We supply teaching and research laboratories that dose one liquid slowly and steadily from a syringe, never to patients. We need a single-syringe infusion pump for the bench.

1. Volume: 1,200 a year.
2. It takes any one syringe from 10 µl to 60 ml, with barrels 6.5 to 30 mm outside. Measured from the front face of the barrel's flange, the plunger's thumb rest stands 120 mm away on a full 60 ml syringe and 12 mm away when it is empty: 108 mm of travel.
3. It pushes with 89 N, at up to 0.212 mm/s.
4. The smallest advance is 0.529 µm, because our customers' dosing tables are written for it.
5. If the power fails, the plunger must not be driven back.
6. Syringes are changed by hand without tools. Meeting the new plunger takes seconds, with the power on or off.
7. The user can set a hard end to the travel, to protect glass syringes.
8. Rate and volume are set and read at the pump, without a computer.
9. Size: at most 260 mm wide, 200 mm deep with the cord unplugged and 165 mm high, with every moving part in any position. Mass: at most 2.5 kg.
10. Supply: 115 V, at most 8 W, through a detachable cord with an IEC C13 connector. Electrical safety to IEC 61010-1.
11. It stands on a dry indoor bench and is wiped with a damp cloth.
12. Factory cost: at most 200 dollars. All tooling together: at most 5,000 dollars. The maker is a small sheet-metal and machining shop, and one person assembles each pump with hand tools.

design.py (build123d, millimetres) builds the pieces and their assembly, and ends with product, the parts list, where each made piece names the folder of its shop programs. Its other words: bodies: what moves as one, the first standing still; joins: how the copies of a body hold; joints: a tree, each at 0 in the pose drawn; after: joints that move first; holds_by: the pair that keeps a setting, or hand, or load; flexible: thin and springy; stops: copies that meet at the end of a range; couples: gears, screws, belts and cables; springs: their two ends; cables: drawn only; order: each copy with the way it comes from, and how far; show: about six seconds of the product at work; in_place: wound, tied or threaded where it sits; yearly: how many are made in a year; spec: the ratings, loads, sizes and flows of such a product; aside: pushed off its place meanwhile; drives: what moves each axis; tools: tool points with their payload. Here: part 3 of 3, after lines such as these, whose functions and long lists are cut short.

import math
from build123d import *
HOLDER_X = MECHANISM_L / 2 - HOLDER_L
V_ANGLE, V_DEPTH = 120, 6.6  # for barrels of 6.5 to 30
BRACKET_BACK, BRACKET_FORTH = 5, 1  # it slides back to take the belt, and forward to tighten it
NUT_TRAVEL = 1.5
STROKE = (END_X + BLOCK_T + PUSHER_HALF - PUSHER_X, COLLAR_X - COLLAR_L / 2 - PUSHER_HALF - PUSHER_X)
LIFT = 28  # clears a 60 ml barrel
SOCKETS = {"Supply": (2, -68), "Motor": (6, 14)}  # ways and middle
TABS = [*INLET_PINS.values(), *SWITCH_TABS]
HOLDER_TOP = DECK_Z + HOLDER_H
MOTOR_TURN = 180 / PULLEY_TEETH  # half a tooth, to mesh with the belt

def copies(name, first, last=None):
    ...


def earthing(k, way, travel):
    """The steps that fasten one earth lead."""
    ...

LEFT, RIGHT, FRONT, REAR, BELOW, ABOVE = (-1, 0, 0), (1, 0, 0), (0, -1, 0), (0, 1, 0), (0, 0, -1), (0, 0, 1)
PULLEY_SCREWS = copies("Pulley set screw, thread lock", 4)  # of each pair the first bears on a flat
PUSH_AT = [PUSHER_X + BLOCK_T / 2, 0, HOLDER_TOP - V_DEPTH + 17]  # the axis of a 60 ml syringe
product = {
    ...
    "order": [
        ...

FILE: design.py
        {"group": "motor", "steps": [
            {"put": ["Motor bracket-1"]},
            {"put": ["Geared stepper motor-1", "Gearhead output shaft-1"], "from": LEFT, "travel": 25},
            {"put": copies("Motor screw, thread lock", 4), "from": RIGHT, "travel": 10},
            {"put": ["Motor pulley-1"], "from": RIGHT, "travel": 20},
            {"put": PULLEY_SCREWS[2:3], "from": [0, math.sin(math.radians(MOTOR_TURN)), -math.cos(math.radians(MOTOR_TURN))], "travel": 10},
            {"put": PULLEY_SCREWS[3:], "from": [0, math.cos(math.radians(MOTOR_TURN)), math.sin(math.radians(MOTOR_TURN))], "travel": 10},
        ]},
        {"put": ["@motor"], "path": [[0, BRACKET_BACK, 0], [0, 0, -12], [0, -2 * BRACKET_BACK, 0], [0, 0, -58]]},  # slid back, the centres are 1.6 short and the belt slips over the pulley's end; drawn forward, the belt is tight
        {"put": copies("Bracket washer", 2), "from": BELOW, "travel": 70},
        {"put": copies("Block screw", 5, 6), "from": BELOW, "travel": 70},
        {"group": "knob", "steps": [
            {"put": ["Clamp knob-1"]},
            {"put": ["Knob insert-1"], "from": BELOW, "travel": 10},
        ]},
        {"group": "clamp", "steps": [
            {"put": ["Clamp post-1"]},
            {"put": ["Clamp arm-1"], "from": ABOVE, "travel": 15},
            {"put": ["@knob"], "from": ABOVE, "travel": 15},
        ]},
        {"put": ["@clamp"], "from": ABOVE, "travel": 85},
        *[{"put": [part], "from": BELOW, "travel": 70} for part in ("Spring sleeve-1", "Clamp spring-1", "Spring shim-1")],
        {"put": ["Post clip-1"], "path": [[-12, 0, 0], [0, -10, 0], [0, 0, -20]]},
        *[{"put": [part], "from": ABOVE, "travel": 10} for part in ("Window sheet-1", "Membrane key switches-1", "Keypad overlay-1")],
        {"put": copies("Board standoff", 4), "from": BELOW, "travel": 35},
        {"group": "display", "steps": [
            {"put": ["Display board-1", "Display bezel-1", "Display glass-1"]},
            {"put": ["Display header-1"], "from": BELOW, "travel": 10},
        ]},
        {"group": "board", "steps": [
            {"put": ["Control board-1"]},  # with its parts soldered on; the controller is programmed through the test pads
            {"put": [f"{name} socket-1" for name in ("Display", "Keypad", *SOCKETS)], "from": ABOVE, "travel": 10},
            {"put": copies("Display spacer", 4), "from": ABOVE, "travel": 10},
            {"put": copies("Display screw", 4), "from": BELOW, "travel": 10},
            {"put": ["@display"], "from": ABOVE, "travel": 15},
            {"put": copies("Display screw", 5, 8), "from": ABOVE, "travel": 10},
        ]},
        {"put": ["@board"], "path": [[0, 0, -1], [0, 12, 0], [0, 0, -35]]},
        {"put": copies("Board screw", 4), "from": BELOW, "travel": 20},
        {"put": ["Transformer-1"], "from": BELOW, "travel": 70},
        *[{"put": copies(part, 2), "from": BELOW, "travel": 70} for part in ("Transformer washer", "Transformer nut")],
        {"put": [f"{name} plug-1" for name in SOCKETS], "path": [[0, 8, 0], [0, 0, -25]]},  # and the keypad's tail is locked in its socket
        {"put": ["Earth nut-4"], "from": BELOW, "travel": 70},
        *earthing(1, BELOW, 70),
        *earthing(2, BELOW, 70),
        {"put": ["Mains inlet-1", "Mains switch rocker-1"], "from": REAR, "travel": 40},
        {"put": copies("Tab receptacle", len(TABS)), "path": [[0, -10, 0], [0, 0, -45]]},
        {"put": ["Cable tie-1"], "in_place": "tied"},  # a lead that comes off its tab stays by the other
        {"group": "base", "steps": [
            {"put": ["Base-1"]},
            {"put": ["Earth stud-2"], "from": ABOVE, "travel": 20},
            {"put": copies("Clinch nut M4", 4), "from": ABOVE, "travel": 15},  # the base is coated after this, with its threads masked
            *[{"put": [f"Foot-{k}", f"Foot washer-{k}"], "from": BELOW, "travel": 10} for k in range(1, 5)],
            {"put": copies("Foot screw, thread lock", 4), "from": BELOW, "travel": 25},
            {"put": ["Earth nut-5"], "from": ABOVE, "travel": 20},
            *earthing(3, ABOVE, 20),
        ]},
        {"put": ["@base"], "from": BELOW, "travel": 50},
        {"put": copies("Base screw", 6), "from": BELOW, "travel": 15},
        {"put": ["Cord connector-1"], "from": REAR, "travel": 25},
        {"put": ["Mains plug-1", "Mains plug blades-1"], "from": ABOVE, "travel": 30},  # the far end of the same cord, which is 1.8 m long
    ],
    "show": [
        {"move": {"clamp.slide": LIFT}, "seconds": 0.4},
        {"move": {"clamp.turn": 90, "pusher": STROKE[0] + 5}, "seconds": 1.2},
        {"move": {"clamp.turn": 0, "nut release": NUT_TRAVEL}, "seconds": 0.5},
        {"move": {"clamp.slide": 0, "nut release": 0}, "seconds": 0.4},
        {"move": {"pusher": STROKE[1]}, "seconds": 3.5, "steady": True},
    ],
    "spec": {
        "grams": 2000,
        "volts": 115,
        "watts": 8,
        "work": [{"drive": "motor shaft", "by": "motor", "out": "pusher", "travel": 108, "newtons": 89, "rated": 200}],
        "loads": [{"on": "Pusher-1", "newtons": 89, "way": LEFT, "at": PUSH_AT}, {"on": "Syringe holder-1", "newtons": 89, "way": RIGHT, "at": [HOLDER_X, 0, HOLDER_TOP - V_DEPTH - 2]}],
    },
}
